Subject: Drive unit for our goods-to-picker warehouses

Hello,

Our pickers walk most of their shift. We want the shelves to come to them instead, so we need a low, self-driving unit that runs under a storage shelf, lifts it and carries it away. We expect to take 3,000 units a year. Cost matters, but so does uptime: think of a mid-priced industrial machine, neither the cheapest nor a showpiece.

The shelves stand on a one-metre grid. Each has four corner legs with 800 mm clear between them, and a flat steel base at least 700 mm across, whose underside is 330 mm above the floor. A full shelf weighs 450 kg. When carried, its centre of mass is up to 1.2 m above the floor and up to 50 mm off the middle in any direction. It must be carried at least 30 mm clear of the floor, be raised within 6 seconds, and not turn while it rises or sinks, because its neighbours stand close.

Loaded speed is 1.3 m/s. The unit must turn on the spot within its own one-metre square. The concrete is dry and dusty, with dips and humps of 6 mm over a unit's length. There is a code label on the floor at every grid point and another under the middle of each shelf. The unit has to read both.

If power is cut at full speed, it must stop within 1.5 m with the shelf still standing. It must notice obstacles, stop when it touches something, and have a stop button. We must be able to push a dead unit away, and to bring down a full shelf that is stuck on it.

It should recharge itself at a dock, which we will build to suit your connection. Our service trolley takes 160 kg. Wheels and batteries will be changed in our own workshop.

Regards,
Warehouse Engineering

# The design

**What the shelf does to the wheels**

I allow 145 kg for the unit, so a loaded one weighs 595 kg, or 5,840 N. The tall shelf sets most of the layout. It must not pitch in a stop, and the drive wheels need grip both empty and full.

The obvious chassis stands on fixed casters, with spring-loaded drive wheels. The springs can't carry more than the empty unit weighs. If they take 60 % of its 1,420 N, the tyres push with 0.55 × 850 = 470 N, which is only 0.8 m/s² when full. I want grip that grows with the load.

So the two drive wheels and the front caster share a rocking frame. The chassis rests on this frame by two pins 190 mm ahead of the axle, and on a rear caster 335 mm behind it. The front caster is 335 mm ahead of the axle. The pins take 335/525 = 64 % of the chassis load, and the wheels 145/335 = 43 % of that. With the drives' own weight, the drive wheels carry about 30 % of the total, or 1,750 N, and each caster about 35 %. No spring is needed.

A 6 mm dip d turns the frame by d/335 + 0.43d/525, which is 1.3°. I give it 1.75° each way, enough for 8 mm, between buffered stops.

The pins' position also decides pitching. For the shelf alone, the rear caster lifts at 9.81 × 190/(1,200 − 106) = 1.7 m/s², or at 1.26 m/s² with the load 50 mm forward.

**Driving without filling the middle**

Both codes lie on the unit's centre, so the centre must stay open from floor to shelf. The motor, brake and encoder are 133 mm long, and the rocker's inner face is 208 mm from the centreline. An in-line gearbox of 80 mm would make the two drives meet in the middle. I buy offset 25:1 reducers, 43 mm thick, which put each motor 70 mm ahead of the axle.

A 48 V motor of 1.25 Nm gives 1.25 × 25 × 0.9 = 28 Nm at the wheel and 67 Nm at peak. At 3,100 rpm a 200 mm wheel runs at 1.3 m/s. Two wheels at 28 Nm push 560 N, or 0.94 m/s². Peak torque would ask for 2.2 m/s², more than the shelf allows, so the controller must limit it.

The wheel doesn't hang on the reducer. Its C45 axle runs in two 6206 bearings in the rocker, and the dished iron hub brings the tyre's middle to 6.5 mm from the outer bearing's. The polyurethane tyre is moulded into grooves and holes in the hub.

A spring brake of 1 Nm on each wheel motor gives 25/0.1 = 250 N a wheel. That is 0.84 m/s², which stops the unit in 1.0 m and stays below the pitching limit.

**A lift with a hole through it**

A scissor lift would keep the shelf from turning. But with 500 mm arms folded to 60 mm it needs about 4,415/0.12 = 37 kN to start. I choose a hollow ball screw instead: a fixed inner tube with a 200 mm bore, and a nut around it that turns, rises and carries the turntable. The cameras stand inside the fixed tube, so they need no slip ring. To keep the shelf still, the chassis turns one way while the nut turns the other way relative to it.

The lead is 50 mm, and one and a half turns give 75 mm. Shelf and turntable press with about 4,570 N, which needs 4,570 × 0.05/2π = 36 Nm. The wheel motor again, through a right-angle 25:1 reducer and a 26:104 gear pair, gives 108 Nm. That is generous, but it leaves one motor to stock. The screw runs backwards under load, and 36/100 = 0.36 Nm at the motor is held by a 2 Nm brake. The pinion is 94 mm long, because the 15.88 mm gear slides 75 mm along it.

Steel balls would dent aluminium races, and steel tubes of this size are heavy. I use 6061 tubes, polished in the track and hard anodised, with 150 Torlon balls of 10 mm. Of these, 126 carry at any time, with 4,570/126/cos 45° = 51 N each. Tilting loads are much harsher. I estimate 170 MPa on the worst ball in a brake stop and 206 MPa at the drives' peak torque, where the plastic begins to yield at 210. That must be tested, with creep under a waiting shelf, and the controller must keep the drives well below that peak.

**Castings, skins and volume**

At 3,000 a year I can pay for patterns and moulds, but an injection mould for a shell 900 mm long is hard to justify. The ABS shell is vacuum formed and routed, and the small covers and fascias are injection moulded.

The chassis is one A356 sand casting. A welded frame would start with a 3 mm steel floor of nearly 10 kg, before any wall or seat. In the casting, the ribs, bosses and pivot lugs come with the floor, and all seats are milled in one set-up. The rockers are gravity die cast. The beam between them is a solid bar, 30 by 44 mm, because a load to one side twists it. At the point of tipping that is about 180 Nm, or 20 MPa of shear.

The turntable is a cast carrier with a 600 mm aluminium ring and a grooved rubber pad. Its skirt reaches 4 mm into the shell even when raised. A dished cap and a felt wiper keep falling dirt off the balls.

**Power, touch and cables**

Four 12 V, 28 Ah lead-acid batteries weigh 38 kg. Lithium would be lighter and dearer, and the mass limit doesn't ask for it. They sit low at the corners. Charging goes through two contacts in a recess of the rear fascia.

An air tube behind a rubber strip wraps each end and senses touch, and infrared arrays look out at both ends. The stop button opens the main contactor's coil circuit and the brakes' supply. An outside 24 V supply at a rear socket opens the wheel brakes for pushing. With the stop button out it also frees the lift, which then sinks against the brake resistor.

Power and signal cables run in separate bundles along the battery trays and shelves. A steel guard keeps the motor and camera cables off the ring gear. Only the wheel drives' cables cross a moving joint, close to the pivot, so they barely flex.

**Putting it together**

Casters, beam and complete wheel drives go onto the chassis first. The lift is built on the bench with its cameras and lowered in on two dowels. Electronics and batteries follow, then the shell, then the turntable head. The shell's 608 mm opening passes over the turntable, so four screws and three plugs free it, and a wheel then slides off its axle. Batteries also need the centre disc and head removed, twelve more screws. I accept that as workshop work.

**Against the brief**

- Payload 450 kg: the drives have the torque. The ball track is to be tested, and the castings' fatigue worked out.
- Height: met, 300 mm lowered under a 330 mm base. Raised to 375 mm, the shelf hangs 45 mm clear.
- Lift time: met, 540° at 108°/s is 5 s, which leaves 1 s for starting and stopping.
- Width: met, 642 mm between legs 800 mm apart. That leaves 79 mm a side, enough for the added safety edges.
- Turning room: met if the unit stands within 14 mm of the square's middle, as the bumper's corners sweep a 971 mm circle. That accuracy is to be tested. A carried shelf's legs stand at least 400 × √2 = 566 mm from the middle, so it must stay still while the chassis turns under it. A quarter turn then lowers it 12.5 mm, to 32.5 mm clear, and the next must turn back. Routes that drive backwards to suit are to be worked out.
- Speed 1.3 m/s: reached at 48 V, with nothing to spare. The lowest battery charge that still gives it is to be tested.
- 6 mm floor: met, as it takes 1.3° of the frame's 1.75°.
- Stop within 1.5 m: 1.0 m by calculation. With the load 50 mm aside the lighter wheel can skid, so I allow 1.2 m. To be tested.
- Standing with the load 50 mm off centre: met. One wheel lifts at about 1,750 × 250/4,415 = 99 mm, a little less with the frame's lean. A 6 mm dip under one wheel adds only 6 × 1,200/500 = 14 mm to the 50 mm.
- Turning on the spot, and keeping the shelf still while it rises, with the load 50 mm off: missed. I estimate 145 Nm to swivel both casters. The lighter wheel then carries 434 N, and the pair can give only 2 × 0.55 × 434 × 0.25 = 119 Nm. Before release, the pins must move towards the axle until the lighter wheel carries well over 145/(2 × 0.55 × 0.25) = 527 N, as grip and swivel torque are estimates, to be tested. With the pins 160 mm ahead, the wheels would take 175/495 = 35 % of the chassis load instead of 28 %, and the lighter one about 650 N. The pitching limit with the load 50 mm forward would fall to 9.81 × 110/1,094 = 0.99 m/s², against the brakes' 0.84/0.9 = 0.93 m/s² with gear friction. That is close, so it must be worked out again with the chassis's own weight, which helps. But the rocker's slot for the chassis lug would then cut 15 mm into its knee, which has no room to move between wheel and battery. A new shape for the rocker there is to be worked out. The miss affects every lift too, since the chassis turns then, and a slipping wheel can turn the shelf.
- Code reading and obstacle sensing: provided, to be tested.
- Touch stop: missed along the middle 340 mm of each side, which has no air tube, and for whatever meets only the carried shelf or the shell above the strip. Elsewhere to be tested. Before release, each side's middle needs a safety edge on the shell. Both pressure sensors on the sensor board serve the end tubes, so how these edges are read is to be worked out. For the rest, the controller stops the unit on a jump in motor current, to be tested, though only a hard knock will stand out from the casters' swivelling. As a loaded unit can run on for 1.2 m after a touch, a fence must keep people out before any unit runs, and opening a gate must cut a radio signal without which no unit drives. The Wi-Fi radio reaches only the processor, which can hang, so a separate receiver that opens the stop button's circuit is to be worked out.
- Stop button: met, with one on the front.
- Dead unit: pushing it is provided, to be tested. Bringing down a stuck shelf is missed, as it can't yet be done safely. The shelf turns as it sinks, so it needs free room. With the stop button out, this starts as soon as someone plugs in to push. Before release, the lift needs its own hold-to-run button on a lead, worked from beyond the shelf's corners. The sinking legs sweep across that lead, so the button must be let go and the lead laid past each leg before it gets there. The rear panel's plug has no pin left for this button, so its socket and its circuit to the lift brake are to be worked out.
- Self-charging: provided. Charging time is to be tested.
- Mass: 145 kg allowed, under the trolley's 160 kg. The first unit is to be weighed with the parts still missing.
- Workshop changes of wheels and batteries: met.
- Dust: the cap and wiper shield the balls from above only. Wear is to be tested, and a second wiper below the nut worked out.
- Uptime: not shown. Running time per charge and the lives of batteries, balls and tyres are to be worked out from your trips per day, which I must ask for.
- Cost: not costed.

Two more things need proof on the first units: soundness of the chassis casting at the battery pads and pivot lugs, by X-ray or section, and static discharge at the plugs that are parted by hand.

Five changes required above aren't in the model yet: it still has the pins 190 mm ahead of the axle, and it lacks the side safety edges, the receiver for the gates' radio signal, the lift's own button and the second wiper.

design.py (build123d, millimetres) builds the pieces and their assembly, and ends with product, the parts list, where each made piece names the folder of its shop programs. Its other words: bodies: what moves as one, the first standing still; joins: how the copies of a body hold; joints: a tree, each at 0 in the pose drawn; stops: copies that meet at the end of a range; couples: gears, screws, belts and cables; rolls: how it runs on the floor; order: each copy with the way it comes from, and how far; show: about six seconds of the product at work; along: threaded on before the wire is fixed; carries: the load of its use; yearly: how many are made in a year; spec: the ratings, loads, sizes and flows of such a product; drives: what moves each axis; tools: tool points with their payload; unit: two parts of one bought reducer or screw; harnesses: wires and cables with their ends, holds and runs, cut to length. Part 1 of 4:

FILE: design.py
"""Shelf-lifting warehouse drive unit: two driven wheels and the front caster on a rocking frame, a rear caster, and a turntable on a hollow ball screw."""

import math
from functools import cache

from build123d import *


# The front is toward -y

# ---- Shell
SHELL_WALL, SHELL_FOOT, SHELL_TOP, SHELL_OPENING = 3, 40, 298, 608
HALF_WIDTH, HALF_LENGTH, SIDE_R, END_R, CORNER_R = 318, 453, 3800, 580, 22
SIDE_LEAN, END_LEAN = math.tan(math.radians(1.5)), math.tan(math.radians(3))
END_CENTRE = END_R - HALF_LENGTH
WALL_LEVELS = (10, 70, 130, 190, 232, 252)
# Ledge, brow and crown: height, half width, half length, side radius, end radius, corner radius
CROWN_ROWS = [(266, 312, 441, 3700, 568, 23), (269, 311.9, 431, 2700, 545, 32), (277, 311.6, 430, 1900, 522, 36), (291, 311, 426, 1300, 500, 40),
              (295.5, 309, 394, 740, 460, 80), (297.5, 306, 345, 440, 365, 200), (SHELL_TOP, 301, 301, 303, 303, 280), (SHELL_TOP, 290, 290, 292, 292, 270)]
RAYS = (0, 10, 20, 29, 36, 41.5, 45, 47.5, 49, 50, 51, 52, 53, 54.5, 56.5, 59.5, 64, 69, 75, 82.5, 90)
BOND = 0.1
FASCIA_W, FASCIA_Z0, FASCIA_Z1, FASCIA_R, SILL_R, FASCIA_GAP, FASCIA_FLANGE = 554, 90, 242, 16, 4, 0.5, 2.5
RECESS_W, RECESS_H, RECESS_Z, RECESS_FLOOR = 84, 42, 180, -429
EYE_Z, EYE_D, ARRAY_Y, ARRAY_SCREW_X = 138, 14, -434, 70
LIGHT_ANGLE, LIGHT_L, LIGHT_H, LIGHT_Z, LIGHT_SCREW_X, LIGHT_BOARD_BACK = 20.8, 138, 24, 223, 55, 13
BUTTON_ANGLE, LAMP_ANGLES, PANEL_Z, BUTTON_HOLE, LAMP_HOLE, RELEASE_ANGLE = 16.3, (22, 23.9, 25.8), 141, 22, 8, -22
STRIP_T, STRIP_Z1, STRIP_END_LOW, STRIP_END_HIGH = 3, 89.5, 88, 150
TUBE_T, TUBE_Z0, TUBE_Z1, TUBE_WRAP, TUBE_GAP, BEAD_OUT, BARB_Z, BARB_L, BARB_HOLE = 17, 23, 62, 170, 0.5, 7, 50, 14, 8
RELIEF_Y, RELIEF_Z = TUBE_WRAP - 10, TUBE_Z1 + 10  # the shell is cut away behind the strip, which hangs free over the air tube
POST_X, POST_Y, POST_AF, POST_TOP, WELL_D = 158, 372, 13, 274, 10
CONTACT_X, KEYHOLE_X, KEYHOLE_D = 21, 106, 10

# ---- Chassis
DRAFT, STOCK, GATE_Y = 1.5, 2.5, 440
CHASSIS_Z, FLOOR_Z, RIM_Z, PAD_Z, WALL_Z, CAST_WALL = 20, 27, 66, 52, 92, 8
CHASSIS_HALF_W, CHASSIS_HALF_L, CHASSIS_CORNER = 301.2, 441, 16
WALL_X, CROSS_Y, WALL_END, FRONT_WALL_END, MID_WALL_X, MID_WALL_END = 120, 125, 362, -312, 133, -24
FLOOR_EYE_D, CASTER_WELL_D, CROSS_RIB_W, FEED_RIB_W, WHEEL_BAY = 100, 156, 26, 18, 94
PRESS_FIT, SLIP_FIT = 0.02, 0.03

# ---- Wheel drives; z runs outward along the axle from the rocker's inner face
TRACK, WHEEL_D, WHEEL_W, TYRE_T, CARRIER_X = 500, 200, 50, 7.5, 208
AXLE_Z = WHEEL_D / 2
RIM_IN = TRACK / 2 - WHEEL_W / 2 - CARRIER_X
RIM_OUT, HUB_IN, HUB_OUT, HUB_R = RIM_IN + WHEEL_W, 55, 84, WHEEL_D / 2 - TYRE_T
TYRE_GROOVES, TYRE_KEY_D, TYRE_KEY_DEPTH, TYRE_KEYS = [(2 * HUB_R - 6, z, z + 6) for z in (RIM_IN + 7, RIM_OUT - 13)], 10, 4, 8
CARRIER_T, CARRIER_R, CARRIER_BOSS = 14, 61, 53
PILOT_D, PILOT_H, FLANGE_PCD = 80, 3.5, 100
BEARING_ID, BEARING_OD, BEARING_W, SPACER_L = 30, 62, 16, 8  # 6206
BEARING_SEAT, BEARING_FLOAT, SEAL_SHOULDER = BEARING_OD + 0.02, 0.2, 48  # H7: the outer rings slide in
BEARING_END = PILOT_H + 2 * BEARING_W + SPACER_L
SEAL_ID, SEAL_OD, SEAL_W = 35, 52, 7
SHAFT_D, KEY_W, KEY_H, KEY_L, KEY_SEAT, KEYWAY_TO = 25, 8, 7, 25, 8.5, 15.8  # DIN 6885
AXLE_IN, AXLE_OUT, AXLE_KEYS, WHEEL_NUT_T = -38, 93, (-20, 69), 7.7
REDUCER_T, MOTOR_AHEAD, MOTOR_BELOW, RATIO = 43, 70, 30, 25
MOTOR_SQUARE, MOTOR_L, MOTOR_HOLES, BRAKE_L, BRAKE_PCD, ENCODER_L, ENCODER_PCD = 72, 85, 58, 32, 66, 16, 46
GLAND_X, GLAND_Z = 42, -68

# ---- Casters and suspension
# Two rockers and the beam between their tips make one frame, which carries both drive wheels and the front caster. The chassis rests on its two pins and
# on the rear caster, so every wheel keeps its share of any load: 30 % on the drive wheels and 35 % on each caster. The pins lie so far ahead that the rear
# caster stays down up to 2.1 m/s2 under a full shelf with its centre 1.2 m high (1.2 m/s2 with the load 100 forward).
# A load to one side twists the beam, and bends each rocker's tip on its seat.
CASTER_Y, CASTER_H, CASTER_D, CASTER_W, CASTER_TRAIL, TREAD_CROWN, TREAD_LEAN = 335, 100, 75, 70, 20, 60, 10
PIVOT_Y, PIVOT_Z, PIVOT_D, PIN_HEAD_D, PIN_HEAD_T, KEEPER_BEHIND, KEEPER_WASHER, ARM_SWING = -190, 106, 20, 26, 2, 18.5, (5.3, 15, 1.2), 1.75
BUSH_OD, BUSH_L, BUSH_FLANGE_D, BUSH_FLANGE = 26, 15, 32, 3  # ISO 2795
LUG_X, LUG_W, LUG_L, LUG_TOP, LUG_FACED = 284, BUSH_L - BUSH_FLANGE, 44, PIVOT_Z + 21, PIVOT_Z - 28
SILL_X, SILL_YS, SILL_TOP, MOTOR_RELIEF = 272.5, (-112, -250), 62, 1.5
KNEE_Y, ARM_IN, ARM_OUT, TIP_SOLE, TIP_TOP, TIP_FROM, TIP_END, TIP_BOLT_YS = -CROSS_Y, 64, 82, 45, 94, -288, -351, (-300, -339)
CHEEK_L, CHEEK_H, CHEEK_UP, CHEEK_OUT, FORK_L, FORK_CORNER, FORK_ROOF, FORK_GAP, FORK_PLAY = 84, 52, 12, 94, 63, 7.2, 30, 0.5, 0.2
FORK_IN, FORK_OUT = LUG_X - LUG_W / 2 - FORK_GAP - CARRIER_X, LUG_X + LUG_W / 2 + BUSH_FLANGE + FORK_PLAY - CARRIER_X
BEAM_TOP, BEAM_END, NUT_SEAT, NUT_WELL, EAR_TOP, EAR_HOLE = 144, CARRIER_X + ARM_OUT + 1, 116, 42, 116, 16
BEAM_W, BEAM_NECK, BEAM_BOSS = 30, -342, 36
BEAM_SEAT, BEAM_SEAT_X, BEAM_RAMP_X, BEAM_THREAD = AXLE_Z + TIP_SOLE, CARRIER_X + ARM_IN - 1, 262, 24
SLEEVE_X, SLEEVE_Y, SLEEVE_SEAT, SLEEVE_D, SLEEVE_NECK, BUFFER_T, STOP_WASHER = 94, -300, 47, 24, 12, 4, (8.4, 30, 4)
SWING = math.radians(ARM_SWING)
EAR_TRAVEL = (PIVOT_Y - SLEEVE_Y + SLEEVE_D / 2) * math.tan(SWING)
DROOP_STOP, BUMP_STOP = (round(PIVOT_Z + (z - PIVOT_Z) / math.cos(SWING) + travel, 2) for z, travel in ((CASTER_H, -EAR_TRAVEL), (EAR_TOP, EAR_TRAVEL)))
SLEEVE_SHOULDER, SLEEVE_TOP = DROOP_STOP - BUFFER_T, BUMP_STOP + BUFFER_T
BRIDGE_T, BRIDGE_YS = 9.53, (285, WALL_END)

# ---- Lift
SUPPORT_Z, SUPPORT_TOP, SUPPORT_END, SUPPORT_DOWEL_Y, SPIGOT_D, SPIGOT_PLAY, BASE_PCD = 112, 124, 255, 143, 200, 0.2, 218
BALL_D, LEAD, STARTS, TURNS = 10, 50, 2, 1.5
BALL_R, OUTER_OD, OUTER_PCD = 120, 276, 263  # inside the lathe's swing of 280
INNER_OD, OUTER_ID, SKIM = 237, 243, 0.3
ARCH_R, ARCH_BACK, ARCH_ACROSS = 5.2, 0.15, 0.05  # gothic arch: each flank's radius, and how far its centre lies from the ball's; contact at 45 degrees under load
INNER_FOOT, INNER_NECK_D, INNER_BAND, INNER_TOP, CAP_PCD, CAP_T = 148, 227, 206, 281, 214, 2
CAP_D, CAP_EYE, CAP_RIM, WIPER_T, COAT_ROOM = 240, 56, 7, 2, 0.02
OUTER_Z, OUTER_TOP, REGISTER, MOUTH_D, MOUTH_DEPTH = 140, INNER_TOP + WIPER_T + 2, 7, 252, 3  # the lowered nut still stands over the wiper
TRACK_Z, GUIDE_SEAT, GUIDE_FLOOR, GUIDE_H, CHANNEL_W, RETURN_AT = 244.5, 108, 2.2, 66, 10.4, 115.3
RETURN_HALF = math.sqrt(BALL_R**2 - RETURN_AT**2)
RETURN_ANGLE = math.degrees(math.acos(RETURN_AT / BALL_R))
RETURN_RISE = LEAD / STARTS / 2 - LEAD * RETURN_ANGLE / 360
RETURN_R = (RETURN_HALF**2 + RETURN_RISE**2) / (2 * RETURN_RISE)
GUIDE_W, GUIDE_SCREWS = 66, [(20, 24), (-20, -24)]
MODULE, GEAR_TEETH, PINION_TEETH, BACKLASH, GEAR_T, GEAR_BORE = 3, 104, 26, 0.12, 15.88, MOUTH_D
GEAR_Z = OUTER_Z + REGISTER - GEAR_T
PINION_Y, PINION_Z, PINION_L, PINION_HUB, PINION_WELL = MODULE * (GEAR_TEETH + PINION_TEETH) / 2, 130, 94, 41, 48
LIFT_SKEW, LIFT_INPUT_Y, LIFT_INPUT_Z = -30, -58, -41
STOP_ANGLE, STOP_W, STOP_T, STOP_TIP, STOP_WEB, STOP_BACK, STOP_TOP = 63, 35, 4.8, 139.5, 164, 184.5, 228.5
STOP_SCREWS, BRACKET_TOP, SWITCH_ZS = [(174, -10), (174, 10)], 266, (240, 259)
FLAG_H, FLAG_THREAD, FLAG_AT = 4, 7.5, (1, 360 * TURNS - 1)  # each sensor sees one steel screw head in the aluminium nut, over the last 3 degrees before its stop
SWITCH_L, SWITCH_FACE = 50, OUTER_OD / 2 + FLAG_H + 1
DOG_R, DOG_D, DOG_L, DOG_OUT = 144.5, 6, 20, 6
DOG_LAG = math.degrees(math.asin((STOP_W + DOG_D) / 2 / DOG_R))
DOG_ANGLES = (STOP_ANGLE + DOG_LAG, STOP_ANGLE - DOG_LAG - 360 * TURNS)

# ---- Turntable
HEIGHT, TABLE_D, RING_ID, RING_T, PAD_T, PAD_SEAM, PAD_SECTOR = 300, 600, 436, 4.76, 3, 3, 30
HEAD_TOP = HEIGHT - PAD_T - RING_T
DISC_D, DISC_EYE, DISC_T, DISC_H, DISC_SHOULDER, DISC_PCD = 414, 164, 3, 6, 14, 344
HEAD_D, HEAD_HUB_R, HEAD_SOLE, HEAD_RIM_Z, HEAD_BORE, HEAD_SEAT, HEAD_RIB_Y, HEAD_RIB_W, RING_SCREW_X, RING_SCREW_Y = 590, 149, 267, 274, 246, 291, 32, 14, 254, 50
SKIRT_T, SKIRT_Z, SKIRT_SEAM, SKIRT_SCREW_Z = 2, 219, 0.2, 280

# ---- Batteries, switchgear and boards
BATTERY_W, BATTERY_L, BATTERY_H, BATTERY_X, BATTERY_Y, POLE_X, POLE_Y = 125, 165, 175, 205, 232, -45, 62
TRAY_Z, SHEET_T, SHEET_BEND, TRAY_H, TRAY_WALL, TRAY_PLAY, TRAY_SCREW_Y, MAT_T, FOAM_T = FLOOR_Z + 3, 1.52, 1.5, 28, 175, 1.5, 50, 3, 4
BATTERY_Z = TRAY_Z + SHEET_T + MAT_T
STRAP_X, STRAP_W, STRAP_T, STRAP_BEND, STRAP_HALF, STRAP_FOOT = -12, 25, 2, 4, 88, 100
STRAP_H = BATTERY_Z + BATTERY_H + 0.7 * FOAM_T - PAD_Z
POLE_Z, LUG_T, WASHER_T = BATTERY_Z + BATTERY_H + 2, 1, 1.2
GEAR_ROW_Y, BREAKER_X, FUSE_X, CONTACTOR_XS, STUD_Y, STUD_H, EAR_Y, BAR_T, BAR_W = 318, 93, 46, (-42, -88), 15, 45, 37, 1.9, 14
BRIDGE_TOP = CASTER_H + BRIDGE_T
STUD_Z = BRIDGE_TOP + STUD_H
DECK_Z, DECK_T, DECK_W, DECK_L, DECK_YS = 156, 4.76, 270, 212, (-208, -380)
DECK_TOP, RESISTOR_AT, RESISTOR_L, RESISTOR_FOOT = DECK_Z + DECK_T, (40, -250), 65, 3.5
GUARD_Y, GUARD_W, GUARD_H, GUARD_T, GUARD_FOOT, GUARD_EAR_X, GUARD_GAP, GUARD_TIE_Z = -178, 264, 32, 2.28, 38, 109, 8, 20
GUARD_CORNER, GUARD_SLOT, GUARD_SLOTS = 24, (7, 9, 2), [(20 * k, GUARD_TIE_Z) for k in range(-5, 6) if k]
PCB_T, MAIN_W, MAIN_L, MAIN_Y, MAIN_LIFT = 1.6, 220, 170, -298, 5
MAIN_Z = DECK_TOP + MAIN_LIFT
MAIN_HOLES = [(x, y) for x in (-105, -35, 35, 105) for y in (80, -2)] + [(-105, -80), (0, -80), (105, -80)]
CPU_W, CPU_L, CPU_AT, CPU_LIFT = 72, 56, (52, -42), 12
CPU_HOLES = [(x, y) for x in (-32, 32) for y in (-24, 24)]
SHELF_Z, SHELF_T, SHELF_W, SHELF_L, SHELF_X, BOX_X, BOX_EAR = 208, 4.76, 104, 136, 226, 246, 56
SHELF_POST_XS, SHELF_POST_AF = (220, 254), 17
BOX_W, BOX_L, BOX_H, BOX_BOSS, SENSOR_W, SENSOR_L = 64, 98, 20, 9, 56, 90
SENSOR_HOLES = [(x, y) for x in (-24, 24) for y in (-41, 41)]
CAMERA_W, CAMERA_PITCH, HOOD_H, HOOD_T, CAMERA_FOOT, CAMERA_GAP = 70, 58, 35, 2.5, 15, 50
HOOD_D, HOOD_EYE, GLASS_D, GLASS_T, BARREL_D, BARREL_Z0, BARREL_Z1 = 60, 50, 55, 2, 15, 18, 23
DOWN_CAMERA_Z = SUPPORT_TOP + CAMERA_FOOT + HOOD_T + PCB_T
IMAGE_Z = DOWN_CAMERA_Z + CAMERA_GAP
UP_CAMERA_Z = IMAGE_Z + PCB_T + CAMERA_GAP
LIGHT_BOARD_L, LIGHT_BOARD_H, MOUNT_H = 124, 20, 5

PITCH = {3: 0.5, 4: 0.7, 5: 0.8, 6: 1, 8: 1.25, 10: 1.5, 16: 2}
SIGNS = (1, -1)


def polar(r, angle):
    return r * math.cos(math.radians(angle)), r * math.sin(math.radians(angle))


def bolt_circle(d, count, first=0):
    return [polar(d / 2, first + 360 * k / count) for k in range(count)]


def corners(x, y):
    return [(x, y), (x, -y), (-x, -y), (-x, y)]


# ---- Hole patterns that two pieces share
SUPPORT_BOLTS = corners(WALL_X, CROSS_Y)
SUPPORT_DOWELS = [(-WALL_X, SUPPORT_DOWEL_Y), (WALL_X, -SUPPORT_DOWEL_Y)]
TIP_BOLTS = [(s * (CARRIER_X + (ARM_IN + ARM_OUT) / 2), y) for s in SIGNS for y in TIP_BOLT_YS]
LUGS, SLEEVES = [(s * LUG_X, PIVOT_Y) for s in SIGNS], [(s * SLEEVE_X, SLEEVE_Y) for s in SIGNS]
BRIDGE_BOLTS = [(s * WALL_X, y) for s in SIGNS for y in BRIDGE_YS]
DECK_SCREWS = [(s * WALL_X, y) for s in SIGNS for y in DECK_YS]
RESISTOR_HOLES = corners(17.5, 18.5)
RESISTOR_SCREWS = [(RESISTOR_AT[0] + x, RESISTOR_AT[1] + y) for x, y in RESISTOR_HOLES]
POSTS = corners(POST_X, POST_Y)
TRAY_SCREWS = [(x, y + s * TRAY_SCREW_Y) for x, y in corners(BATTERY_X, BATTERY_Y) for s in SIGNS]
STRAP_SCREWS = [(x, y + s * STRAP_FOOT) for x, y in corners(BATTERY_X + STRAP_X, BATTERY_Y) for s in SIGNS]
SWITCHGEAR_SCREWS = [(x, GEAR_ROW_Y + s * EAR_Y) for x in (FUSE_X, BREAKER_X, *CONTACTOR_XS) for s in SIGNS]
FLANGE_BOLTS = bolt_circle(FLANGE_PCD, 4, 45)
LIFT_BOLTS = [(x, PINION_Y + y) for x, y in bolt_circle(FLANGE_PCD, 4, 45 + LIFT_SKEW)]
MOTOR_SCREWS = corners(MOTOR_HOLES / 2, MOTOR_HOLES / 2)
BRAKE_SCREWS, ENCODER_SCREWS = bolt_circle(BRAKE_PCD, 3, 90), bolt_circle(ENCODER_PCD, 2, 90)
BASE_BOLTS, OUTER_BOLTS, CAP_SCREWS = bolt_circle(BASE_PCD, 8, 22.5), bolt_circle(OUTER_PCD, 8, 22.5), bolt_circle(CAP_PCD, 4, 45)
# A dowel in each bolt circle clocks the ball track to the stops and flags. Both lie on +x, where the track of either member passes TRACK_Z
BASE_DOWEL, GEAR_DOWEL, CLOCK_HOLE, CLOCK_DEPTH = bolt_circle(BASE_PCD, 1), bolt_circle(OUTER_PCD, 1), 6.1, 13
BRACKET_SCREWS = [polar(math.hypot(x, y), STOP_ANGLE + math.degrees(math.atan2(y, x))) for x, y in STOP_SCREWS]
DOG_HOLES, GEAR_TOOLING = [polar(DOG_R, a) for a in DOG_ANGLES], bolt_circle(2 * DOG_R, 2, STOP_ANGLE + 72)
CAMERA_HOLES, CABLE_EYES, CABLE_EYE_D = corners(CAMERA_PITCH / 2, CAMERA_PITCH / 2), bolt_circle(136, 4), 36
RING_SCREWS = corners(RING_SCREW_X, RING_SCREW_Y) + corners(RING_SCREW_Y, RING_SCREW_X)
DISC_SCREWS, SKIRT_ANGLES = bolt_circle(DISC_PCD, 4), [2, *range(45, 360, 45), 358]  # a screw on each side of the seam
SHELF_SCREWS, BOX_SCREWS = [(x, CROSS_Y) for x in SHELF_POST_XS], [(BOX_X, s * BOX_EAR) for s in SIGNS]
SHELF_POSTS = [(s * x, y) for s in SIGNS for x, y in SHELF_SCREWS]
DECK_TIES_X, DECK_TIE_Y, CUTOUT_TIE_Y, SHELF_TIES_Y, SHELF_LANES = (-88, 0, 88), -325, -280, (-54, 54), (176, 187, 199.2)


# ---- Features
def half_section(points):
    """The sketch of a turned shape from (radius, z) corners; a third number rounds that corner."""
    with BuildSketch(Plane.XZ, mode=Mode.PRIVATE) as s:
        with BuildLine():
            Polyline([p[:2] for p in points], close=True)
        make_face()
        for r, z, radius in (p for p in points if len(p) == 3):
            fillet(s.vertices().sort_by_distance((r, z, 0))[0], radius)
    return s.sketch


def turned(points, mode=Mode.ADD):
    revolve(half_section(points), Axis.Z, mode=mode)


def rounds(d, z0, z1, at=((0, 0),), mode=Mode.ADD, plane=Plane.XY):
    """Cylinders from z0 to z1 over a plane."""
    add([plane * Solid.make_cylinder(d / 2, abs(z1 - z0), Plane((x, y, min(z0, z1)))) for x, y in at], mode=mode)


def holes(d, z0, z1, at=((0, 0),), plane=Plane.XY):
    rounds(d, z0, z1, at, Mode.SUBTRACT, plane)


def tapped(d, mouth, end, at, plane=Plane.XY):
    """Blind threads, with the tap drill three pitches deeper."""
    holes(d, mouth, end, at, plane)
    holes(round(d - PITCH[d] + 0.01, 1), mouth, end + math.copysign(3 * PITCH[d], end - mouth), at, plane)


def lead_in(d, z, into, size=0.5, at=((0, 0),), plane=Plane.XY):
    """Chamfers the mouths of bores."""
    bosses(d, z, z + into * size, at, 45, Mode.SUBTRACT, plane)


def pads(w, l, r, z0, z1, at=((0, 0),), taper=0, mode=Mode.ADD, plane=Plane.XY):
    """Blocks w by l at z0, with corners r, that lean in by taper on their way to z1."""
    with BuildSketch(plane.offset(z0), mode=Mode.PRIVATE) as s:
        with Locations(*at):
            RectangleRounded(w, l, r) if r else Rectangle(w, l)
    extrude(s.sketch, z1 - z0, taper=taper, mode=mode)


def pockets(w, l, r, z0, z1, at=((0, 0),), taper=0, plane=Plane.XY):
    pads(w, l, r, z0, z1, at, taper, Mode.SUBTRACT, plane)


def bosses(d, root, tip, at=((0, 0),), draft=DRAFT, mode=Mode.ADD, plane=Plane.XY):
    """Drafted bosses, d across at the tip."""
    high = abs(tip - root)
    cones = [Solid.make_cone(d / 2 + high * math.tan(math.radians(draft)), d / 2, high, Plane((x, y, root), z_dir=(0, 0, tip - root))) for x, y in at]
    add([plane * c for c in cones], mode=mode)


def hexagon(af, z0, z1, mode=Mode.ADD):
    with BuildSketch(Plane.XY.offset(z0), mode=Mode.PRIVATE) as s:
        RegularPolygon(af / 2, 6, major_radius=False)
    extrude(s.sketch, z1 - z0, mode=mode)


def flatted(d, z0, z1, mode=Mode.ADD):
    """A shaft or bore with a driving flat 1 deep."""
    with BuildSketch(Plane.XY.offset(z0), mode=Mode.PRIVATE) as s:
        Circle(d / 2)
        with Locations((d - 1, 0)):
            Rectangle(d, d, mode=Mode.SUBTRACT)
    extrude(s.sketch, z1 - z0, mode=mode)


def keyway(z0, z1):
    pockets(KEYWAY_TO, KEY_W, 0, z0, z1, [(KEYWAY_TO / 2, 0)])


def key_seats(zs):
    with BuildSketch(Plane.YZ.offset(KEY_SEAT), mode=Mode.PRIVATE) as s:
        with Locations(*[(0, z) for z in zs]):
            SlotOverall(KEY_L, KEY_W, rotation=90)
    extrude(s.sketch, KEY_H, mode=Mode.SUBTRACT)


def gear_outline(teeth):
    """Involute teeth of 20 degrees, the first on +x."""
    pitch, pressure = MODULE * teeth / 2, math.radians(20)
    base, tip, root = pitch * math.cos(pressure), pitch + MODULE, pitch - 1.25 * MODULE
    start = max(base, root)
    radii = [start + (tip - start) * f for f in (0, 0.12, 0.35, 0.65, 1)]
    involute = lambda a: math.tan(a) - a
    halves = [math.degrees((math.pi * MODULE / 2 - BACKLASH) / (2 * pitch) + involute(pressure) - involute(math.acos(base / r))) for r in radii]
    edges = []
    for k in range(teeth):
        at, after = 360 * k / teeth, 360 * (k + 1) / teeth
        for side in SIGNS:
            flank = [polar(r, at + side * h) for r, h in zip(radii, halves)]
            edges += [Edge.make_three_point_arc(*flank[:3]), Edge.make_three_point_arc(*flank[2:])]
            if start > root:
                edges.append(Edge.make_line(polar(root, at + side * halves[0]), flank[0]))
        edges.append(Edge.make_three_point_arc(*[polar(tip, at + s * halves[-1]) for s in (-1, 0, 1)]))
        edges.append(Edge.make_three_point_arc(*[polar(root, a) for a in (at + halves[0], (at + after) / 2, after - halves[0])]))
    return Face(Wire(edges))


# ---- Shell and what it carries
def wall_row(z, inset=0):
    side, end = inset + (z - SHELL_FOOT) * SIDE_LEAN, inset + (z - SHELL_FOOT) * END_LEAN
    return z, HALF_WIDTH - side, HALF_LENGTH - end, SIDE_R - side, END_R - end, CORNER_R - inset


def plan_arcs(half_w, half_l, side_r, end_r, corner_r):
    """A quarter of the plan: centre, radius, first and last angle of the side, the corner and the end."""
    side, end = Vector(half_w - side_r, 0), Vector(0, half_l - end_r)
    apart, a, b = (end - side).length, side_r - corner_r, end_r - corner_r
    way, along = (end - side) / apart, (a * a - b * b + apart * apart) / (2 * apart)
    corner = side + way * along + Vector(-way.Y, way.X) * math.sqrt(a * a - along * along)
    first, second = (math.degrees(math.atan2((corner - c).Y, (corner - c).X)) for c in (side, end))
    return [(side, side_r, 0, first), (corner, corner_r, first, second), (end, end_r, second, 90)]


def plan_points(z, *sizes):
    """Where RAYS meet the plan, all round."""
    quarter, arcs = [], plan_arcs(*sizes)
    for ray in RAYS:
        way = Vector(polar(1, ray))
        centre, r = next((c, r) for c, r, _, last in arcs if way.cross(c + Vector(polar(r, last))).Z > -1e-6)
        quarter.append(way * (centre.dot(way) + math.sqrt(r * r - centre.dot(centre) + centre.dot(way) ** 2)))
    half = quarter + [Vector(-p.X, p.Y) for p in quarter[-2:0:-1]]
    return [Vector(s * p.X, s * p.Y, z) for s in SIGNS for p in half]


def plan_wire(z, *sizes):
    (side, side_r, _, first), (corner, corner_r, _, second), (end, end_r, _, _) = plan_arcs(*sizes)
    arcs = [[c + Vector(*polar(r, a), z) for a in angles] for c, r, angles in
            [(side, side_r, (-first, 0, first)), (corner, corner_r, (first, (first + second) / 2, second)), (end, end_r, (second, 90, 180 - second))]]
    arcs.append([Vector(-p.X, p.Y, z) for p in arcs[1][::-1]])
    return Wire([Edge.make_three_point_arc(*[(s * p.X, s * p.Y, z) for p in arc]) for s in SIGNS for arc in arcs])


@cache
def skin(inset=0):
    """The shell's outer body, or the room so far inside it. The corners between rows are blended."""
    rings = [plan_points(*row) for row in [*map(wall_row, WALL_LEVELS), *CROWN_ROWS]]
    for _ in range(2):
        rings = [rings[0], *[[p * (1 - f) + q * f for p, q in zip(a, b)] for a, b in zip(rings, rings[1:]) for f in (0.25, 0.75)], rings[-1]]
    angles = [math.degrees(math.atan2(p.Y, p.X)) % 360 for p in rings[0]] + [360]
    sections = []
    for below, ring, above in zip(rings[2:], rings[3:-3], rings[4:]):
        outward = [(ring[(k + 1) % len(ring)] - ring[k - 1]).cross(above[k] - below[k]).normalized() for k in range(len(ring))]
        sections.append([p - n * inset for p, n in zip(ring, outward)])
    for k, z in ((0, rings[3][0].Z - inset), (-1, SHELL_TOP - inset)):
        sections[k] = [Vector(p.X, p.Y, z) for p in sections[k]]
    return Solid.make_loft([Wire(Edge.make_spline(s, periodic=True, parameters=angles)) for s in sections])


def rim_row(z, out=0):
    """The plan of the chassis rim at a height, grown by out."""
    grow = out - (z - CHASSIS_Z) * math.tan(math.radians(DRAFT))
    return z, *[size + grow for size in (CHASSIS_HALF_W, CHASSIS_HALF_L, SIDE_R - TUBE_T, CHASSIS_HALF_L + END_CENTRE, CHASSIS_CORNER)]


def within_strip(out, z0, z1):
    """The body that the strip's inner face closes round, grown by out: the air tube below, the shell above."""
    rows = [rim_row(z, TUBE_T + TUBE_GAP + out) for z in (z0, TUBE_Z1 - 4)] + [wall_row(z, -BOND - out) for z in (RELIEF_Z, z1)]
    return Solid.make_loft([plan_wire(*row) for row in rows], ruled=True)


def end_band(outer, inner, z0=60, z1=270):
    """A layer of the bowed front wall, between two depths under its face."""
    with BuildPart(mode=Mode.PRIVATE) as p:
        revolve(half_section([(wall_row(z, d)[4], z) for z, d in ((z0, outer), (z1, outer), (z1, inner), (z0, inner))]), Axis.Z, 110)
    return Pos(0, END_CENTRE) * Rot(0, 0, -145) * p.part


def on_end(angle, z, inset=0):
    """A plane on the front wall: x to the right, y up, z outward."""
    x, y = polar(1, angle - 90)
    r = wall_row(z)[4]
    return Plane((r * x, END_CENTRE + r * y, z), x_dir=(-y, x, 0), z_dir=(x, y, END_LEAN)).offset(-inset)


def window(grow_x, grow_z):
    """The fascia's outline, drawn through the whole length: round at the top, nearly square on the strip."""
    with BuildPart(mode=Mode.PRIVATE) as p:
        with BuildSketch(Plane.XZ) as s:
            with Locations((0, (FASCIA_Z0 + FASCIA_Z1) / 2)):
                Rectangle(FASCIA_W + 2 * grow_x, FASCIA_Z1 - FASCIA_Z0 + 2 * grow_z)
            for end, r in ((0, SILL_R), (-1, FASCIA_R)):
                fillet(s.vertices().group_by(Axis.Y)[end], r + grow_x)
        extrude(amount=500, both=True)
    return p.part


def make_shell():
    with BuildPart() as p:
        add(skin())
        add(skin(SHELL_WALL), mode=Mode.SUBTRACT)
        pockets(1000, 1000, 0, 0, SHELL_FOOT)
        pockets(1000, 400, 0, 0, RELIEF_Z, [(0, s * (RELIEF_Y + 200)) for s in SIGNS])
        holes(SHELL_OPENING, POST_TOP, HEIGHT + 5)
        add(window(0, 0), mode=Mode.SUBTRACT)
        holes(WELL_D, POST_TOP, HEIGHT, POSTS)
    return p.part


@cache
def crown_seat():
    """Height, slope and downhill direction of the crown's underside over the first post."""
    point, normal = max(skin(SHELL_WALL).find_intersection_points(Axis((POST_X, POST_Y, 0), (0, 0, 1))), key=lambda hit: hit[0].Z)
    return round(point.Z, 2), round(math.degrees(math.acos(abs(normal.Z))), 1), round(math.degrees(math.atan2(abs(normal.Y), abs(normal.X))))


def make_shell_boss():
    z, slope, _ = crown_seat()
    seat = Plane((0, 0, z - BOND - POST_TOP)).rotated((0, slope, 0))
    with BuildPart() as p:
        pads(22, 22, 6, 24, 0, taper=0.6)
        split(bisect_by=seat.offset(-2.5))
        bosses(14.5, 24, 0, draft=1)
        split(bisect_by=seat, keep=Keep.BOTTOM)
        bosses(9.5, 24, 3, draft=1, mode=Mode.SUBTRACT)
        holes(5.5, 0, 3)
    return p.part


@cache
def fascia_moulding():
    back = SHELL_WALL + BOND + FASCIA_FLANGE
    face, room = window(-FASCIA_GAP, -FASCIA_GAP), window(-FASCIA_GAP - 2.5, -FASCIA_GAP - 2.5)
    light = on_end(LIGHT_ANGLE, LIGHT_Z)
    x0, x1 = (light.from_local_coords((s * LIGHT_L / 2, 0, z)).X for s, z in ((-1, -7.5), (1, -4)))
    with BuildPart() as p:
        add(end_band(0, back) & face)
        add(end_band(SHELL_WALL + BOND, back) & window(4, 8))
        add(end_band(SHELL_WALL, back + 1) & room, mode=Mode.SUBTRACT)
        pockets(x1 - x0 + 0.6, LIGHT_H + 0.8, 5, 300, 500, [(s * (x0 + x1) / 2, LIGHT_Z) for s in SIGNS], plane=Plane.XZ)
        with BuildPart(mode=Mode.PRIVATE) as behind:
            pads(RECESS_W + 6, RECESS_H + 6, 8, 448, -RECESS_FLOOR - 3, [(0, RECESS_Z)], 3, plane=Plane.XZ)
            bosses(6.5, 448, -ARRAY_Y, [(s * ARRAY_SCREW_X, EYE_Z) for s in SIGNS], plane=Plane.XZ)
            add(end_band(1, 40), mode=Mode.INTERSECT)
        add(behind.part)
        pockets(RECESS_W, RECESS_H, 5, 448, -RECESS_FLOOR, [(0, RECESS_Z)], 3, Plane.XZ)
        pads(2.5, RECESS_H - 8, 1, -RECESS_FLOOR, 439, [(0, RECESS_Z)], 1.5, plane=Plane.XZ)
        holes(EYE_D, 430, 460, [(0, EYE_Z)], Plane.XZ)
        holes(2.4, -ARRAY_Y, -ARRAY_Y + 7, [(s * ARRAY_SCREW_X, EYE_Z) for s in SIGNS], Plane.XZ)
    return p.part


def make_front_fascia():
    with BuildPart() as p:
        add(fascia_moulding())
        holes(BUTTON_HOLE, -5, 1, plane=on_end(BUTTON_ANGLE, PANEL_Z))
        for angle in LAMP_ANGLES:
            holes(LAMP_HOLE, -5, 1, plane=on_end(angle, PANEL_Z))
    return p.part


def make_rear_fascia():
    with BuildPart() as p:
        add(fascia_moulding())
        holes(6.2, 420, 435, [(s * CONTACT_X, RECESS_Z) for s in SIGNS], Plane.XZ)  # charging contacts
        holes(KEYHOLE_D, 425, 445, [(-KEYHOLE_X, PANEL_Z)], Plane.XZ)  # for the disconnect's key
        holes(LAMP_HOLE, -5, 1, plane=on_end(RELEASE_ANGLE, PANEL_Z))  # brake release socket
    return p.part


def lens_layer(outer, inner):
    return on_end(LIGHT_ANGLE, LIGHT_Z).location.inverse() * end_band(outer, inner)


def make_light_lens():
    seat = SHELL_WALL + BOND
    with BuildPart() as p:
        for outer, inner, grow_l, grow_h, mode in ((0, seat + 2, 0, 0, Mode.ADD), (seat, seat + 2, 4, 7, Mode.ADD), (2, seat + 3, -4, -4, Mode.SUBTRACT)):
            with BuildPart(mode=mode):
                pads(LIGHT_L + grow_l, LIGHT_H + grow_h, 5 + grow_h / 4, -15, 5)
                add(lens_layer(outer, inner), mode=Mode.INTERSECT)
        screws = [(s * LIGHT_SCREW_X, 0) for s in SIGNS]
        bosses(6, -4, -LIGHT_BOARD_BACK, screws, 1)
        bosses(2.35, -LIGHT_BOARD_BACK, -5, screws, 0.6, Mode.SUBTRACT)
    return p.part


def make_bumper_strip():
    with BuildPart() as p:
        add(within_strip(STRIP_T, SHELL_FOOT, STRIP_Z1))
        add(within_strip(0, SHELL_FOOT - 1, STRIP_Z1 + 1), mode=Mode.SUBTRACT)
        with BuildSketch(Plane.YZ):
            with BuildLine():
                run_out = RadiusArc((-STRIP_END_HIGH, STRIP_Z1), (-STRIP_END_LOW, SHELL_FOOT + 3), 110)
                Polyline(run_out @ 1, (-STRIP_END_LOW, 0), (500, 0), (500, 100), (-STRIP_END_HIGH, 100), run_out @ 0)
            make_face()
        extrude(amount=400, both=True, mode=Mode.SUBTRACT)
    return p.part


def make_shell_post():
    with BuildPart() as p:
        hexagon(POST_AF, 0, POST_TOP - PAD_Z)
        tapped(6, 0, 14, [(0, 0)])
        tapped(5, POST_TOP - PAD_Z, POST_TOP - PAD_Z - 12, [(0, 0)])
    return p.part


CONTACT_PROFILE = [(0, -18), (2.4, -18), (3, -17.4), (3, 0), (10, 0), (10, 3), (9, 4), (0, 4)]


def make_charge_contact():
    with BuildPart() as p:
        turned(CONTACT_PROFILE)
    return p.part


def make_charge_block():
    with BuildPart() as p:
        pads(70, 28, 4, 0, 3)
        pads(2.5, 26, 1, 3, 18, taper=1)
        holes(6.2, 0, 3, [(s * CONTACT_X, 0) for s in SIGNS])
    return p.part


# ---- Chassis
def chassis_plan(inset=0):
    return Face(plan_wire(*rim_row(CHASSIS_Z, -inset)))


# Round bosses: diameter, finished height, places
CHASSIS_BOSSES = [(15, DECK_Z, DECK_SCREWS), (17, CASTER_H, BRIDGE_BOLTS), (14, PAD_Z, POSTS + STRAP_SCREWS), (21, PAD_Z, SHELF_POSTS), (26, SLEEVE_SEAT, SLEEVES)]
# Pads: width, length, corner, finished height, places
CHASSIS_PADS = [(28, 44, 12, SUPPORT_Z, corners(WALL_X, CROSS_Y + 8)), (110, 16, 6, TRAY_Z, TRAY_SCREWS)]


def walls(width, x, y0, y1, top):
    pads(width, abs(y1 - y0), width / 2 - 2, FLOOR_Z - 1, top, [(s * x, (y0 + y1) / 2) for s in SIGNS], DRAFT)


@cache
def chassis_casting():
    rib_z, outer_y, sunk = PAD_Z - 5, BATTERY_Y + STRAP_FOOT, FLOOR_Z - 1
    with BuildPart() as p:
        extrude(chassis_plan(), RIM_Z - CHASSIS_Z, taper=DRAFT)
        extrude(Pos(0, 0, RIM_Z - CHASSIS_Z) * chassis_plan(CAST_WALL - 1), FLOOR_Z - RIM_Z, taper=DRAFT, mode=Mode.SUBTRACT)
        walls(CAST_WALL + 2, WALL_X, CROSS_Y, WALL_END, WALL_Z)
        walls(CAST_WALL + 2, WALL_X, -CROSS_Y, FRONT_WALL_END, WALL_Z)
        fillet(p.faces().filter_by(Plane.XY).sort_by_distance((0, 0, FLOOR_Z))[0].edges(), 2.5)
        walls(CAST_WALL + 2, MID_WALL_X, MID_WALL_END, CROSS_Y + 10, WALL_Z)
        walls(CAST_WALL, WALL_X, WALL_END, 424, rib_z)
        walls(CAST_WALL, WALL_X, FRONT_WALL_END + 6, -424, rib_z)
        # a web and a wide rib feed the root of each front deck boss from the riser on the stop sleeve's seat
        pads(WALL_X - SLEEVE_X, FEED_RIB_W, 1, sunk, SLEEVE_SEAT - 2, [(s * (WALL_X + SLEEVE_X) / 2, SLEEVE_Y) for s in SIGNS], DRAFT)
        walls(FEED_RIB_W, WALL_X, SLEEVE_Y + FEED_RIB_W, DECK_YS[1], rib_z)
        for width, y in ((CROSS_RIB_W, -CROSS_Y), (FEED_RIB_W, CROSS_Y)):  # the rear rib feeds the bosses that stand on it as the casting freezes
            pads(174, width, 1, sunk, PAD_Z - 2, [(s * (WALL_X + 87), y) for s in SIGNS], DRAFT)
        for side in SIGNS:  # gussets, the cross rib and a sill inside the rim carry the lift's load out to each pivot
            loft([Pos(side * (WALL_X + reach / 2), -CROSS_Y - 4, z) * Face.make_rect(reach, width) for z, reach, width in ((PAD_Z - 3, 60, 14), (SUPPORT_Z - 6, 10, 11))])
        with BuildPart():
            pads(30, SILL_YS[0] - SILL_YS[1], 5, sunk, SILL_TOP, [(s * (SILL_X + 15), sum(SILL_YS) / 2) for s in SIGNS], DRAFT)
            extrude(chassis_plan(3), RIM_Z - CHASSIS_Z, mode=Mode.INTERSECT)
        pads(LUG_W + 2 * STOCK + 4, LUG_L, 5, sunk, LUG_TOP, LUGS, DRAFT)
        pads(162, CAST_WALL, 1, sunk, rib_z, corners(WALL_X + 81, outer_y), DRAFT)
        pads(2 * WALL_X, CAST_WALL, 1, sunk, rib_z, [(0, -CROSS_Y - 8), (0, -250), (0, 250)], DRAFT)
        pads(46, 9, 1, CHASSIS_Z, CHASSIS_Z + 18, [(0, GATE_Y - 2)], DRAFT)  # gate land
        for d, z, at in CHASSIS_BOSSES:
            bosses(d, sunk, z + STOCK, at)
        for w, l, r, z, at in CHASSIS_PADS:
            pads(w, l, r, sunk, z + STOCK, at, DRAFT)
        pockets(WHEEL_BAY, WHEEL_D, 10, RIM_Z + 1, CHASSIS_Z, [(s * (TRACK / 2 + 15), 0) for s in SIGNS], 3)  # open outward, so that a wheel slides off its axle
        pockets(170, 70, 10, FLOOR_Z, FLOOR_Z - MOTOR_RELIEF, [(s * 125, -MOTOR_AHEAD) for s in SIGNS], 30)  # the wheel motors dip into these
        bosses(CASTER_WELL_D, FLOOR_Z + 1, CHASSIS_Z, [(0, s * CASTER_Y) for s in SIGNS], 3, Mode.SUBTRACT)
        bosses(FLOOR_EYE_D, FLOOR_Z + 1, CHASSIS_Z, draft=3, mode=Mode.SUBTRACT)
    return p.part


# Threads: size, mouth, length (0: through), places
CHASSIS_THREADS = [(10, SUPPORT_Z, 22, SUPPORT_BOLTS), (8, CASTER_H, 19, BRIDGE_BOLTS), (8, SLEEVE_SEAT, 0, SLEEVES), (6, DECK_Z, 14, DECK_SCREWS),
                   (6, PAD_Z, 14, STRAP_SCREWS + POSTS + SHELF_POSTS), (5, TRAY_Z, 0, TRAY_SCREWS)]
DOWEL_D, DOWEL_DEPTH = 6, 12
LUG_FACES = [(x + s * LUG_W / 2, s) for x, _ in LUGS for s in SIGNS]  # x, and the way it looks
BUSH_FACES = [(x, looks) for x, looks in LUG_FACES if x * looks > 0]


def make_chassis():
    pivot = [(PIVOT_Y, PIVOT_Z)]
    with BuildPart() as p:
        add(chassis_casting())
        pockets(80, 10, 0, 0, RIM_Z, [(0, GATE_Y + 5)])
        for d, z, at in CHASSIS_BOSSES:
            holes(d + 2, z, z + STOCK, at)
        for w, l, r, z, at in CHASSIS_PADS:
            pockets(w + 1, l + 1, 0, z, z + STOCK, at)
        for d, z, length, at in CHASSIS_THREADS:
            tapped(d, z, z - length, at) if length else holes(d, CHASSIS_Z, z, at)
        holes(DOWEL_D - PRESS_FIT, SUPPORT_Z - DOWEL_DEPTH, SUPPORT_Z, SUPPORT_DOWELS)
        for x, looks in LUG_FACES:
            pockets(10, LUG_L, 0, LUG_FACED, LUG_TOP, [(x + 5 * looks, PIVOT_Y)])
        for x, looks in BUSH_FACES:
            holes(BUSH_OD - PRESS_FIT, x, x - looks * LUG_W, pivot, Plane.YZ)
            lead_in(BUSH_OD - PRESS_FIT, x, -looks, at=pivot, plane=Plane.YZ)
        for side in SIGNS:
            holes(BARB_HOLE, side * CHASSIS_HALF_L, side * (CHASSIS_HALF_L - BARB_L), [(0, BARB_Z)], Plane.XZ)
    return p.part


# ---- Wheel drive
# The knee at the parting, at the arm and at its end: z, front, back, bottom, top
KNEE = [(-STOCK, KNEE_Y - 17, KNEE_Y + 21, -21, 63), (ARM_IN, KNEE_Y - 18.8, KNEE_Y + 19.2, -19.2, 61.2), (ARM_OUT, KNEE_Y - 18.2, KNEE_Y + 18.6, -18.6, 60.6)]
PIN_AT, KEEPER_AT = ((PIVOT_Y + behind, PIVOT_Z - AXLE_Z) for behind in (0, KEEPER_BEHIND))

@cache
def rocker_casting():
    """The left one: the axle's housing inboard of the wheel, the knee ahead of it, and the arm with its fork outboard of the battery."""
    with BuildPart() as p:
        with BuildSketch(Plane.XY.offset(-STOCK)):
            with BuildLine():
                back = ThreePointArc(polar(CARRIER_R, -112), (CARRIER_R, 0), (0, CARRIER_R))
                Polyline(back @ 1, (KNEE_Y + 5, CARRIER_R), (KNEE_Y + 5, -14), (KNEE_Y + 21, -19), back @ 0)
            make_face()
        extrude(amount=CARRIER_T + STOCK, taper=DRAFT)
        loft([Pos((x0 + x1) / 2, (y0 + y1) / 2, z) * Face.make_rect(x1 - x0, y1 - y0) for z, x0, x1, y0, y1 in KNEE], ruled=True)
        with BuildSketch(Plane.XY.offset(ARM_IN)) as arm:
            Polygon((KNEE_Y, -19), (KNEE_Y, 59), (KNEE_Y - 25, 59), (PIVOT_Y + 10, TIP_TOP + STOCK), (TIP_END, TIP_TOP + STOCK), (TIP_END, TIP_SOLE - STOCK),
                    (TIP_FROM, TIP_SOLE - STOCK), (PIVOT_Y - 45, -19), align=None)
            fillet(arm.vertices(), 3)
        extrude(amount=ARM_OUT - ARM_IN, taper=DRAFT)
        pads(CHEEK_L, CHEEK_H, 8, ARM_OUT - 1, CHEEK_OUT + STOCK, [(PIVOT_Y, CHEEK_UP)], DRAFT)
        turned([(0, 5), (45, 5), (45, CARRIER_T), (38.5, CARRIER_T, 3), (37.4, CARRIER_BOSS + STOCK), (0, CARRIER_BOSS + STOCK)])
        turned([(0, -STOCK), (29.5, -STOCK), (28.3, BEARING_END - STOCK, 3), (22, BEARING_END - STOCK), (21.6, CARRIER_BOSS + STOCK), (0, CARRIER_BOSS + STOCK)], Mode.SUBTRACT)
    return p.part


@cache
def make_left_rocker():
    with BuildPart() as p:
        add(rocker_casting())
        pads(800, 400, 0, 0, CHEEK_OUT, mode=Mode.INTERSECT)
        holes(PILOT_D, CARRIER_BOSS, ARM_OUT)
        pockets(FORK_L, FORK_OUT - FORK_IN, FORK_CORNER, CARRIER_R, -FORK_ROOF, [(PIVOT_Y, (FORK_IN + FORK_OUT) / 2)], plane=Plane.XZ)
        pockets(60, 10, 0, 0, 22, [(KNEE_Y, CARRIER_R + 5)])  # where the gate is milled off
        pockets(120, 19.05, 9.5, ARM_IN, ARM_OUT, [(TIP_FROM - 50, y) for y in (TIP_SOLE - 9.525, TIP_TOP + 9.525)])
        for d, mouth, end in ((PILOT_D, 0, PILOT_H), (BEARING_SEAT, PILOT_H, BEARING_END + BEARING_FLOAT), (SEAL_OD, CARRIER_BOSS, CARRIER_BOSS - SEAL_W)):
            holes(d, mouth, end)
            lead_in(d, mouth, math.copysign(1, end - mouth))
        holes(SEAL_SHOULDER, 0, CARRIER_BOSS)
        holes(9, 0, CARRIER_T, FLANGE_BOLTS)
        holes(14.3, CARRIER_T - 1, CARRIER_T + 3, FLANGE_BOLTS)
        holes(PIVOT_D, ARM_IN, CHEEK_OUT, [PIN_AT])
        holes(PIN_HEAD_D + 0.5, PIN_NECK, CHEEK_OUT, [PIN_AT])
        lead_in(PIVOT_D, PIN_NECK, -1, at=[PIN_AT])
        holes(5, FORK_OUT, CHEEK_OUT, [KEEPER_AT])
        holes(9, -TIP_SOLE, -TIP_TOP, [(y, (ARM_IN + ARM_OUT) / 2) for y in TIP_BOLT_YS], Plane.XZ)
    return p.part


def make_right_rocker():
    with BuildPart() as p:
        mirror(make_left_rocker(), Plane.YZ)
    return p.part


SEAT_R, JOURNAL_R, CLIP_GROOVE_D, CLIP_T = SHAFT_D / 2 - 0.015, BEARING_ID / 2 + 0.005, 28.6, 1.5
AXLE_PROFILE = [(0, AXLE_IN), (SEAT_R - 1, AXLE_IN), (SEAT_R, AXLE_IN + 1), (SEAT_R, -1), (JOURNAL_R - 0.6, -1), (JOURNAL_R, -0.4), (JOURNAL_R, BEARING_END),
                (SEAL_ID / 2 - 0.5, BEARING_END), (SEAL_ID / 2, BEARING_END + 0.5), (SEAL_ID / 2, HUB_IN - 2), (SEAL_ID / 2 - 0.8, HUB_IN), (SEAT_R, HUB_IN),
                (SEAT_R, HUB_OUT - 1.5), (SEAT_R - 0.5, HUB_OUT - 1), (10, HUB_OUT - 1), (10, AXLE_OUT - 1), (9, AXLE_OUT), (0, AXLE_OUT)]
AXLE_GROOVES = [(CLIP_GROOVE_D, PILOT_H - 1.6, PILOT_H), (18.4, HUB_OUT - 1, HUB_OUT + 0.6)]


def grooves(sizes):
    for d, z0, z1 in sizes:
        turned([(d / 2, z0), (d, z0), (d, z1), (d / 2, z1)], Mode.SUBTRACT)


def make_axle():
    with BuildPart() as p:
        turned(AXLE_PROFILE)
        grooves(AXLE_GROOVES)
        key_seats(AXLE_KEYS)
    return p.part


@cache
def ring(bore, outside, length):
    with BuildPart() as p:
        rounds(outside, 0, length)
        holes(bore, 0, length)
    return p.part


INNER_SPACER, OUTER_SPACER, SPACER_WEB = (30.2, 37, SPACER_L), (55, 61.8, SPACER_L), (37.6, 2)


def make_inner_spacer():
    return ring(*INNER_SPACER)


def make_outer_spacer():
    """Its web centres it on the inner spacer until the axle, with both bearings on it, is slid into the rocker."""
    web_bore, recess = SPACER_WEB
    with BuildPart() as p:
        add(ring(*OUTER_SPACER))
        add(Pos(0, 0, recess) * ring(web_bore, OUTER_SPACER[1], SPACER_L - 2 * recess))
    return p.part


HUB_WINDOWS, HUB_BOSS_R, HUB_WEB = bolt_circle(102, 6, 30), 22, RIM_OUT - 1
TYRE_KEY_PLANES = [Plane((*polar(HUB_R, a), (RIM_IN + RIM_OUT) / 2), z_dir=(*polar(1, a), 0)) for a in range(0, 360, 360 // TYRE_KEYS)]


@cache
def hub_casting():
    z0, z1 = RIM_IN - STOCK, RIM_OUT + STOCK
    with BuildPart() as p:
        turned([(0, HUB_IN - STOCK), (23, HUB_IN - STOCK), (25, HUB_IN + 2, 3), (HUB_R - 12, HUB_IN + 2, 5), (HUB_R - 10, z0), (HUB_R + 2, z0), (HUB_R + 3, HUB_WEB),
                (HUB_R + 2.8, z1), (HUB_R - 10, z1), (HUB_R - 13, HUB_WEB, 3), (24.5, HUB_WEB, 4), (24, HUB_OUT + STOCK), (0, HUB_OUT + STOCK)])
        bosses(26, HUB_IN, RIM_OUT, HUB_WINDOWS, 3, Mode.SUBTRACT)
    return p.part


def tyre_keys(mode):
    """Drilled holes in the rim, or the studs that fill them."""
    r = TYRE_KEY_D / 2
    stud = Solid.revolve(half_section([(0, 1), (r, 1), (r, -TYRE_KEY_DEPTH), (0, -TYRE_KEY_DEPTH - 0.6 * r)]).face(), 360, Axis.Z)
    add([plane * stud for plane in TYRE_KEY_PLANES], mode=mode)


def make_wheel_hub():
    with BuildPart() as p:
        add(hub_casting())
        turned([(0, HUB_IN), (40, HUB_IN), (40, RIM_IN), (HUB_R, RIM_IN), (HUB_R, RIM_OUT), (HUB_BOSS_R, RIM_OUT, 1.2), (HUB_BOSS_R, HUB_OUT), (0, HUB_OUT)], Mode.INTERSECT)
        holes(SHAFT_D, HUB_IN, HUB_OUT)
        lead_in(SHAFT_D, HUB_IN, 1)
        keyway(HUB_IN, HUB_OUT)
        grooves(TYRE_GROOVES)
        tyre_keys(Mode.SUBTRACT)
    return p.part


def make_tyre():
    """Its ribs hold it sideways in the hub's grooves, and its studs carry the torque."""
    with BuildPart() as p:
        turned([(HUB_R, RIM_IN), (AXLE_Z - 1, RIM_IN, 3), (AXLE_Z, RIM_IN + 22.5), (AXLE_Z, RIM_OUT - 22.5), (AXLE_Z - 1, RIM_OUT, 3), (HUB_R, RIM_OUT)])
        for d, z0, z1 in TYRE_GROOVES:
            turned([(d / 2, z0), (HUB_R + 1, z0), (HUB_R + 1, z1), (d / 2, z1)])
        tyre_keys(Mode.ADD)
    return p.part


# ---- Suspension
@cache
def beam_casting():
    """It steps forward round the feet of the battery straps, and its ends reach back beside the batteries as seats for the rockers."""
    sole, end, top = CASTER_H - STOCK, BEAM_END + STOCK, BEAM_SEAT + STOCK
    back, nose = TIP_END + BEAM_W, BEAM_NECK - BEAM_W
    half = [(14, -CASTER_Y - BEAM_BOSS, 20), (38, TIP_END, 20), (151, TIP_END, 20), (177, nose, 20), (209, nose, 20), (240, TIP_END, 20), (end, TIP_END, 5),
            (end, TIP_FROM, 5), (BEAM_SEAT_X, TIP_FROM, 5), (BEAM_SEAT_X, back, 6), (231, back, 12), (210, BEAM_NECK, 12), (176, BEAM_NECK, 12), (155, back, 12),
            (38, back, 20), (14, BEAM_BOSS - CASTER_Y, 20)]
    outline = half + [(-x, y, radius) for x, y, radius in half[::-1]]
    with BuildPart() as p:
        with BuildSketch(Plane.XY.offset(sole)) as plan:
            Polygon(*[corner[:2] for corner in outline], align=None)
            for x, y, radius in outline:
                fillet(plan.vertices().sort_by_distance((x, y, 0))[0], radius)
        extrude(amount=top - sole)
        draft(p.faces().filter_by(Plane.XY, reverse=True), Plane.XY.offset(sole), DRAFT)
        pockets(2 * BEAM_RAMP_X, 200, 0, top, BEAM_TOP, [(0, -CASTER_Y)], 60)
        pads(32, 46, 12, sole, EAR_TOP + STOCK, [(x, y - 7) for x, y in SLEEVES], DRAFT)
        bosses(NUT_WELL - 2 * STOCK, BEAM_TOP, NUT_SEAT + STOCK, [(0, -CASTER_Y)], 3, Mode.SUBTRACT)
    return p.part


def make_caster_beam():
    stem = [(0, -CASTER_Y)]
    with BuildPart() as p:
        add(beam_casting())
        pads(2 * BEAM_END, 800, 0, CASTER_H, BEAM_SEAT, mode=Mode.INTERSECT)
        holes(NUT_WELL, NUT_SEAT, BEAM_TOP, stem)
        holes(16.5, CASTER_H, NUT_SEAT, stem)
        holes(NUT_WELL, EAR_TOP, EAR_TOP + STOCK, SLEEVES)
        holes(EAR_HOLE, CASTER_H, EAR_TOP, SLEEVES)
        tapped(8, BEAM_SEAT, BEAM_SEAT - BEAM_THREAD, TIP_BOLTS)
    return p.part


PIN_R, PIN_NECK = PIVOT_D / 2 - 0.02, CHEEK_OUT - PIN_HEAD_T
PIN_PROFILE = [(0, ARM_IN), (PIN_R - 0.5, ARM_IN), (PIN_R, ARM_IN + 1), (PIN_R, PIN_NECK), (PIN_HEAD_D / 2, PIN_NECK), (PIN_HEAD_D / 2, CHEEK_OUT), (0, CHEEK_OUT)]


def make_pivot_pin():
    with BuildPart() as p:
        turned(PIN_PROFILE)
    return p.part


SLEEVE_PROFILE = [(4.25, SLEEVE_SEAT), (SLEEVE_D / 2, SLEEVE_SEAT), (SLEEVE_D / 2, SLEEVE_SHOULDER), (SLEEVE_NECK / 2, SLEEVE_SHOULDER), (SLEEVE_NECK / 2, SLEEVE_TOP - 0.4),
                  (SLEEVE_NECK / 2 - 0.4, SLEEVE_TOP), (4.25, SLEEVE_TOP)]


def make_stop_sleeve():
    with BuildPart() as p:
        turned(SLEEVE_PROFILE)
    return p.part


def bridge_blank():
    with BuildPart() as p:
        pads(DECK_W, 114, 10, 0, BRIDGE_T, [(0, sum(BRIDGE_YS) / 2)])
        holes(16.5, 0, BRIDGE_T, [(0, CASTER_Y)])
        holes(9, 0, BRIDGE_T, BRIDGE_BOLTS)
    return p.part


def make_caster_bridge():
    with BuildPart() as p:
        add(bridge_blank())
        holes(5, 0, BRIDGE_T, SWITCHGEAR_SCREWS)
    return p.part


# ---- Lift
@cache
def support_casting():
    z0, z1 = SUPPORT_Z - STOCK, SUPPORT_TOP + STOCK
    with BuildPart() as p:
        with BuildSketch(Plane.XY.offset(z0)) as plate:
            front = [(60, -126), (100, -156), (138, -156), (138, -100), (124, -55), (124, 55), (138, 100), (138, 156), (100, 172), (62, 172), (62, SUPPORT_END + STOCK)]
            Polygon(*front, *[(-x, y) for x, y in front[::-1]], align=None)
            fillet(plate.vertices(), 12)
        extrude(amount=z1 - z0, taper=DRAFT)
        turned([(89, z1), (SPIGOT_D / 2 + 3, z1), (SPIGOT_D / 2 + 2, z1 + 4), (90, z1 + 4)])
        bosses(HOOD_D + 8, z1, z0, draft=3, mode=Mode.SUBTRACT)
        bosses(CABLE_EYE_D, z1, z0, CABLE_EYES, 3, Mode.SUBTRACT)
        bosses(PILOT_D - 6, z1, z0, [(0, PINION_Y)], 2, Mode.SUBTRACT)
    return p.part


# Through holes: diameter, places
SUPPORT_HOLES = [(11, SUPPORT_BOLTS), (9, BASE_BOLTS), (9, BRACKET_SCREWS)]
SUPPORT_THREADS, SPIGOT_H, SPIGOT_ID, BASE_SINK = [(8, LIFT_BOLTS), (4, CAMERA_HOLES)], 4, 184, 17.92
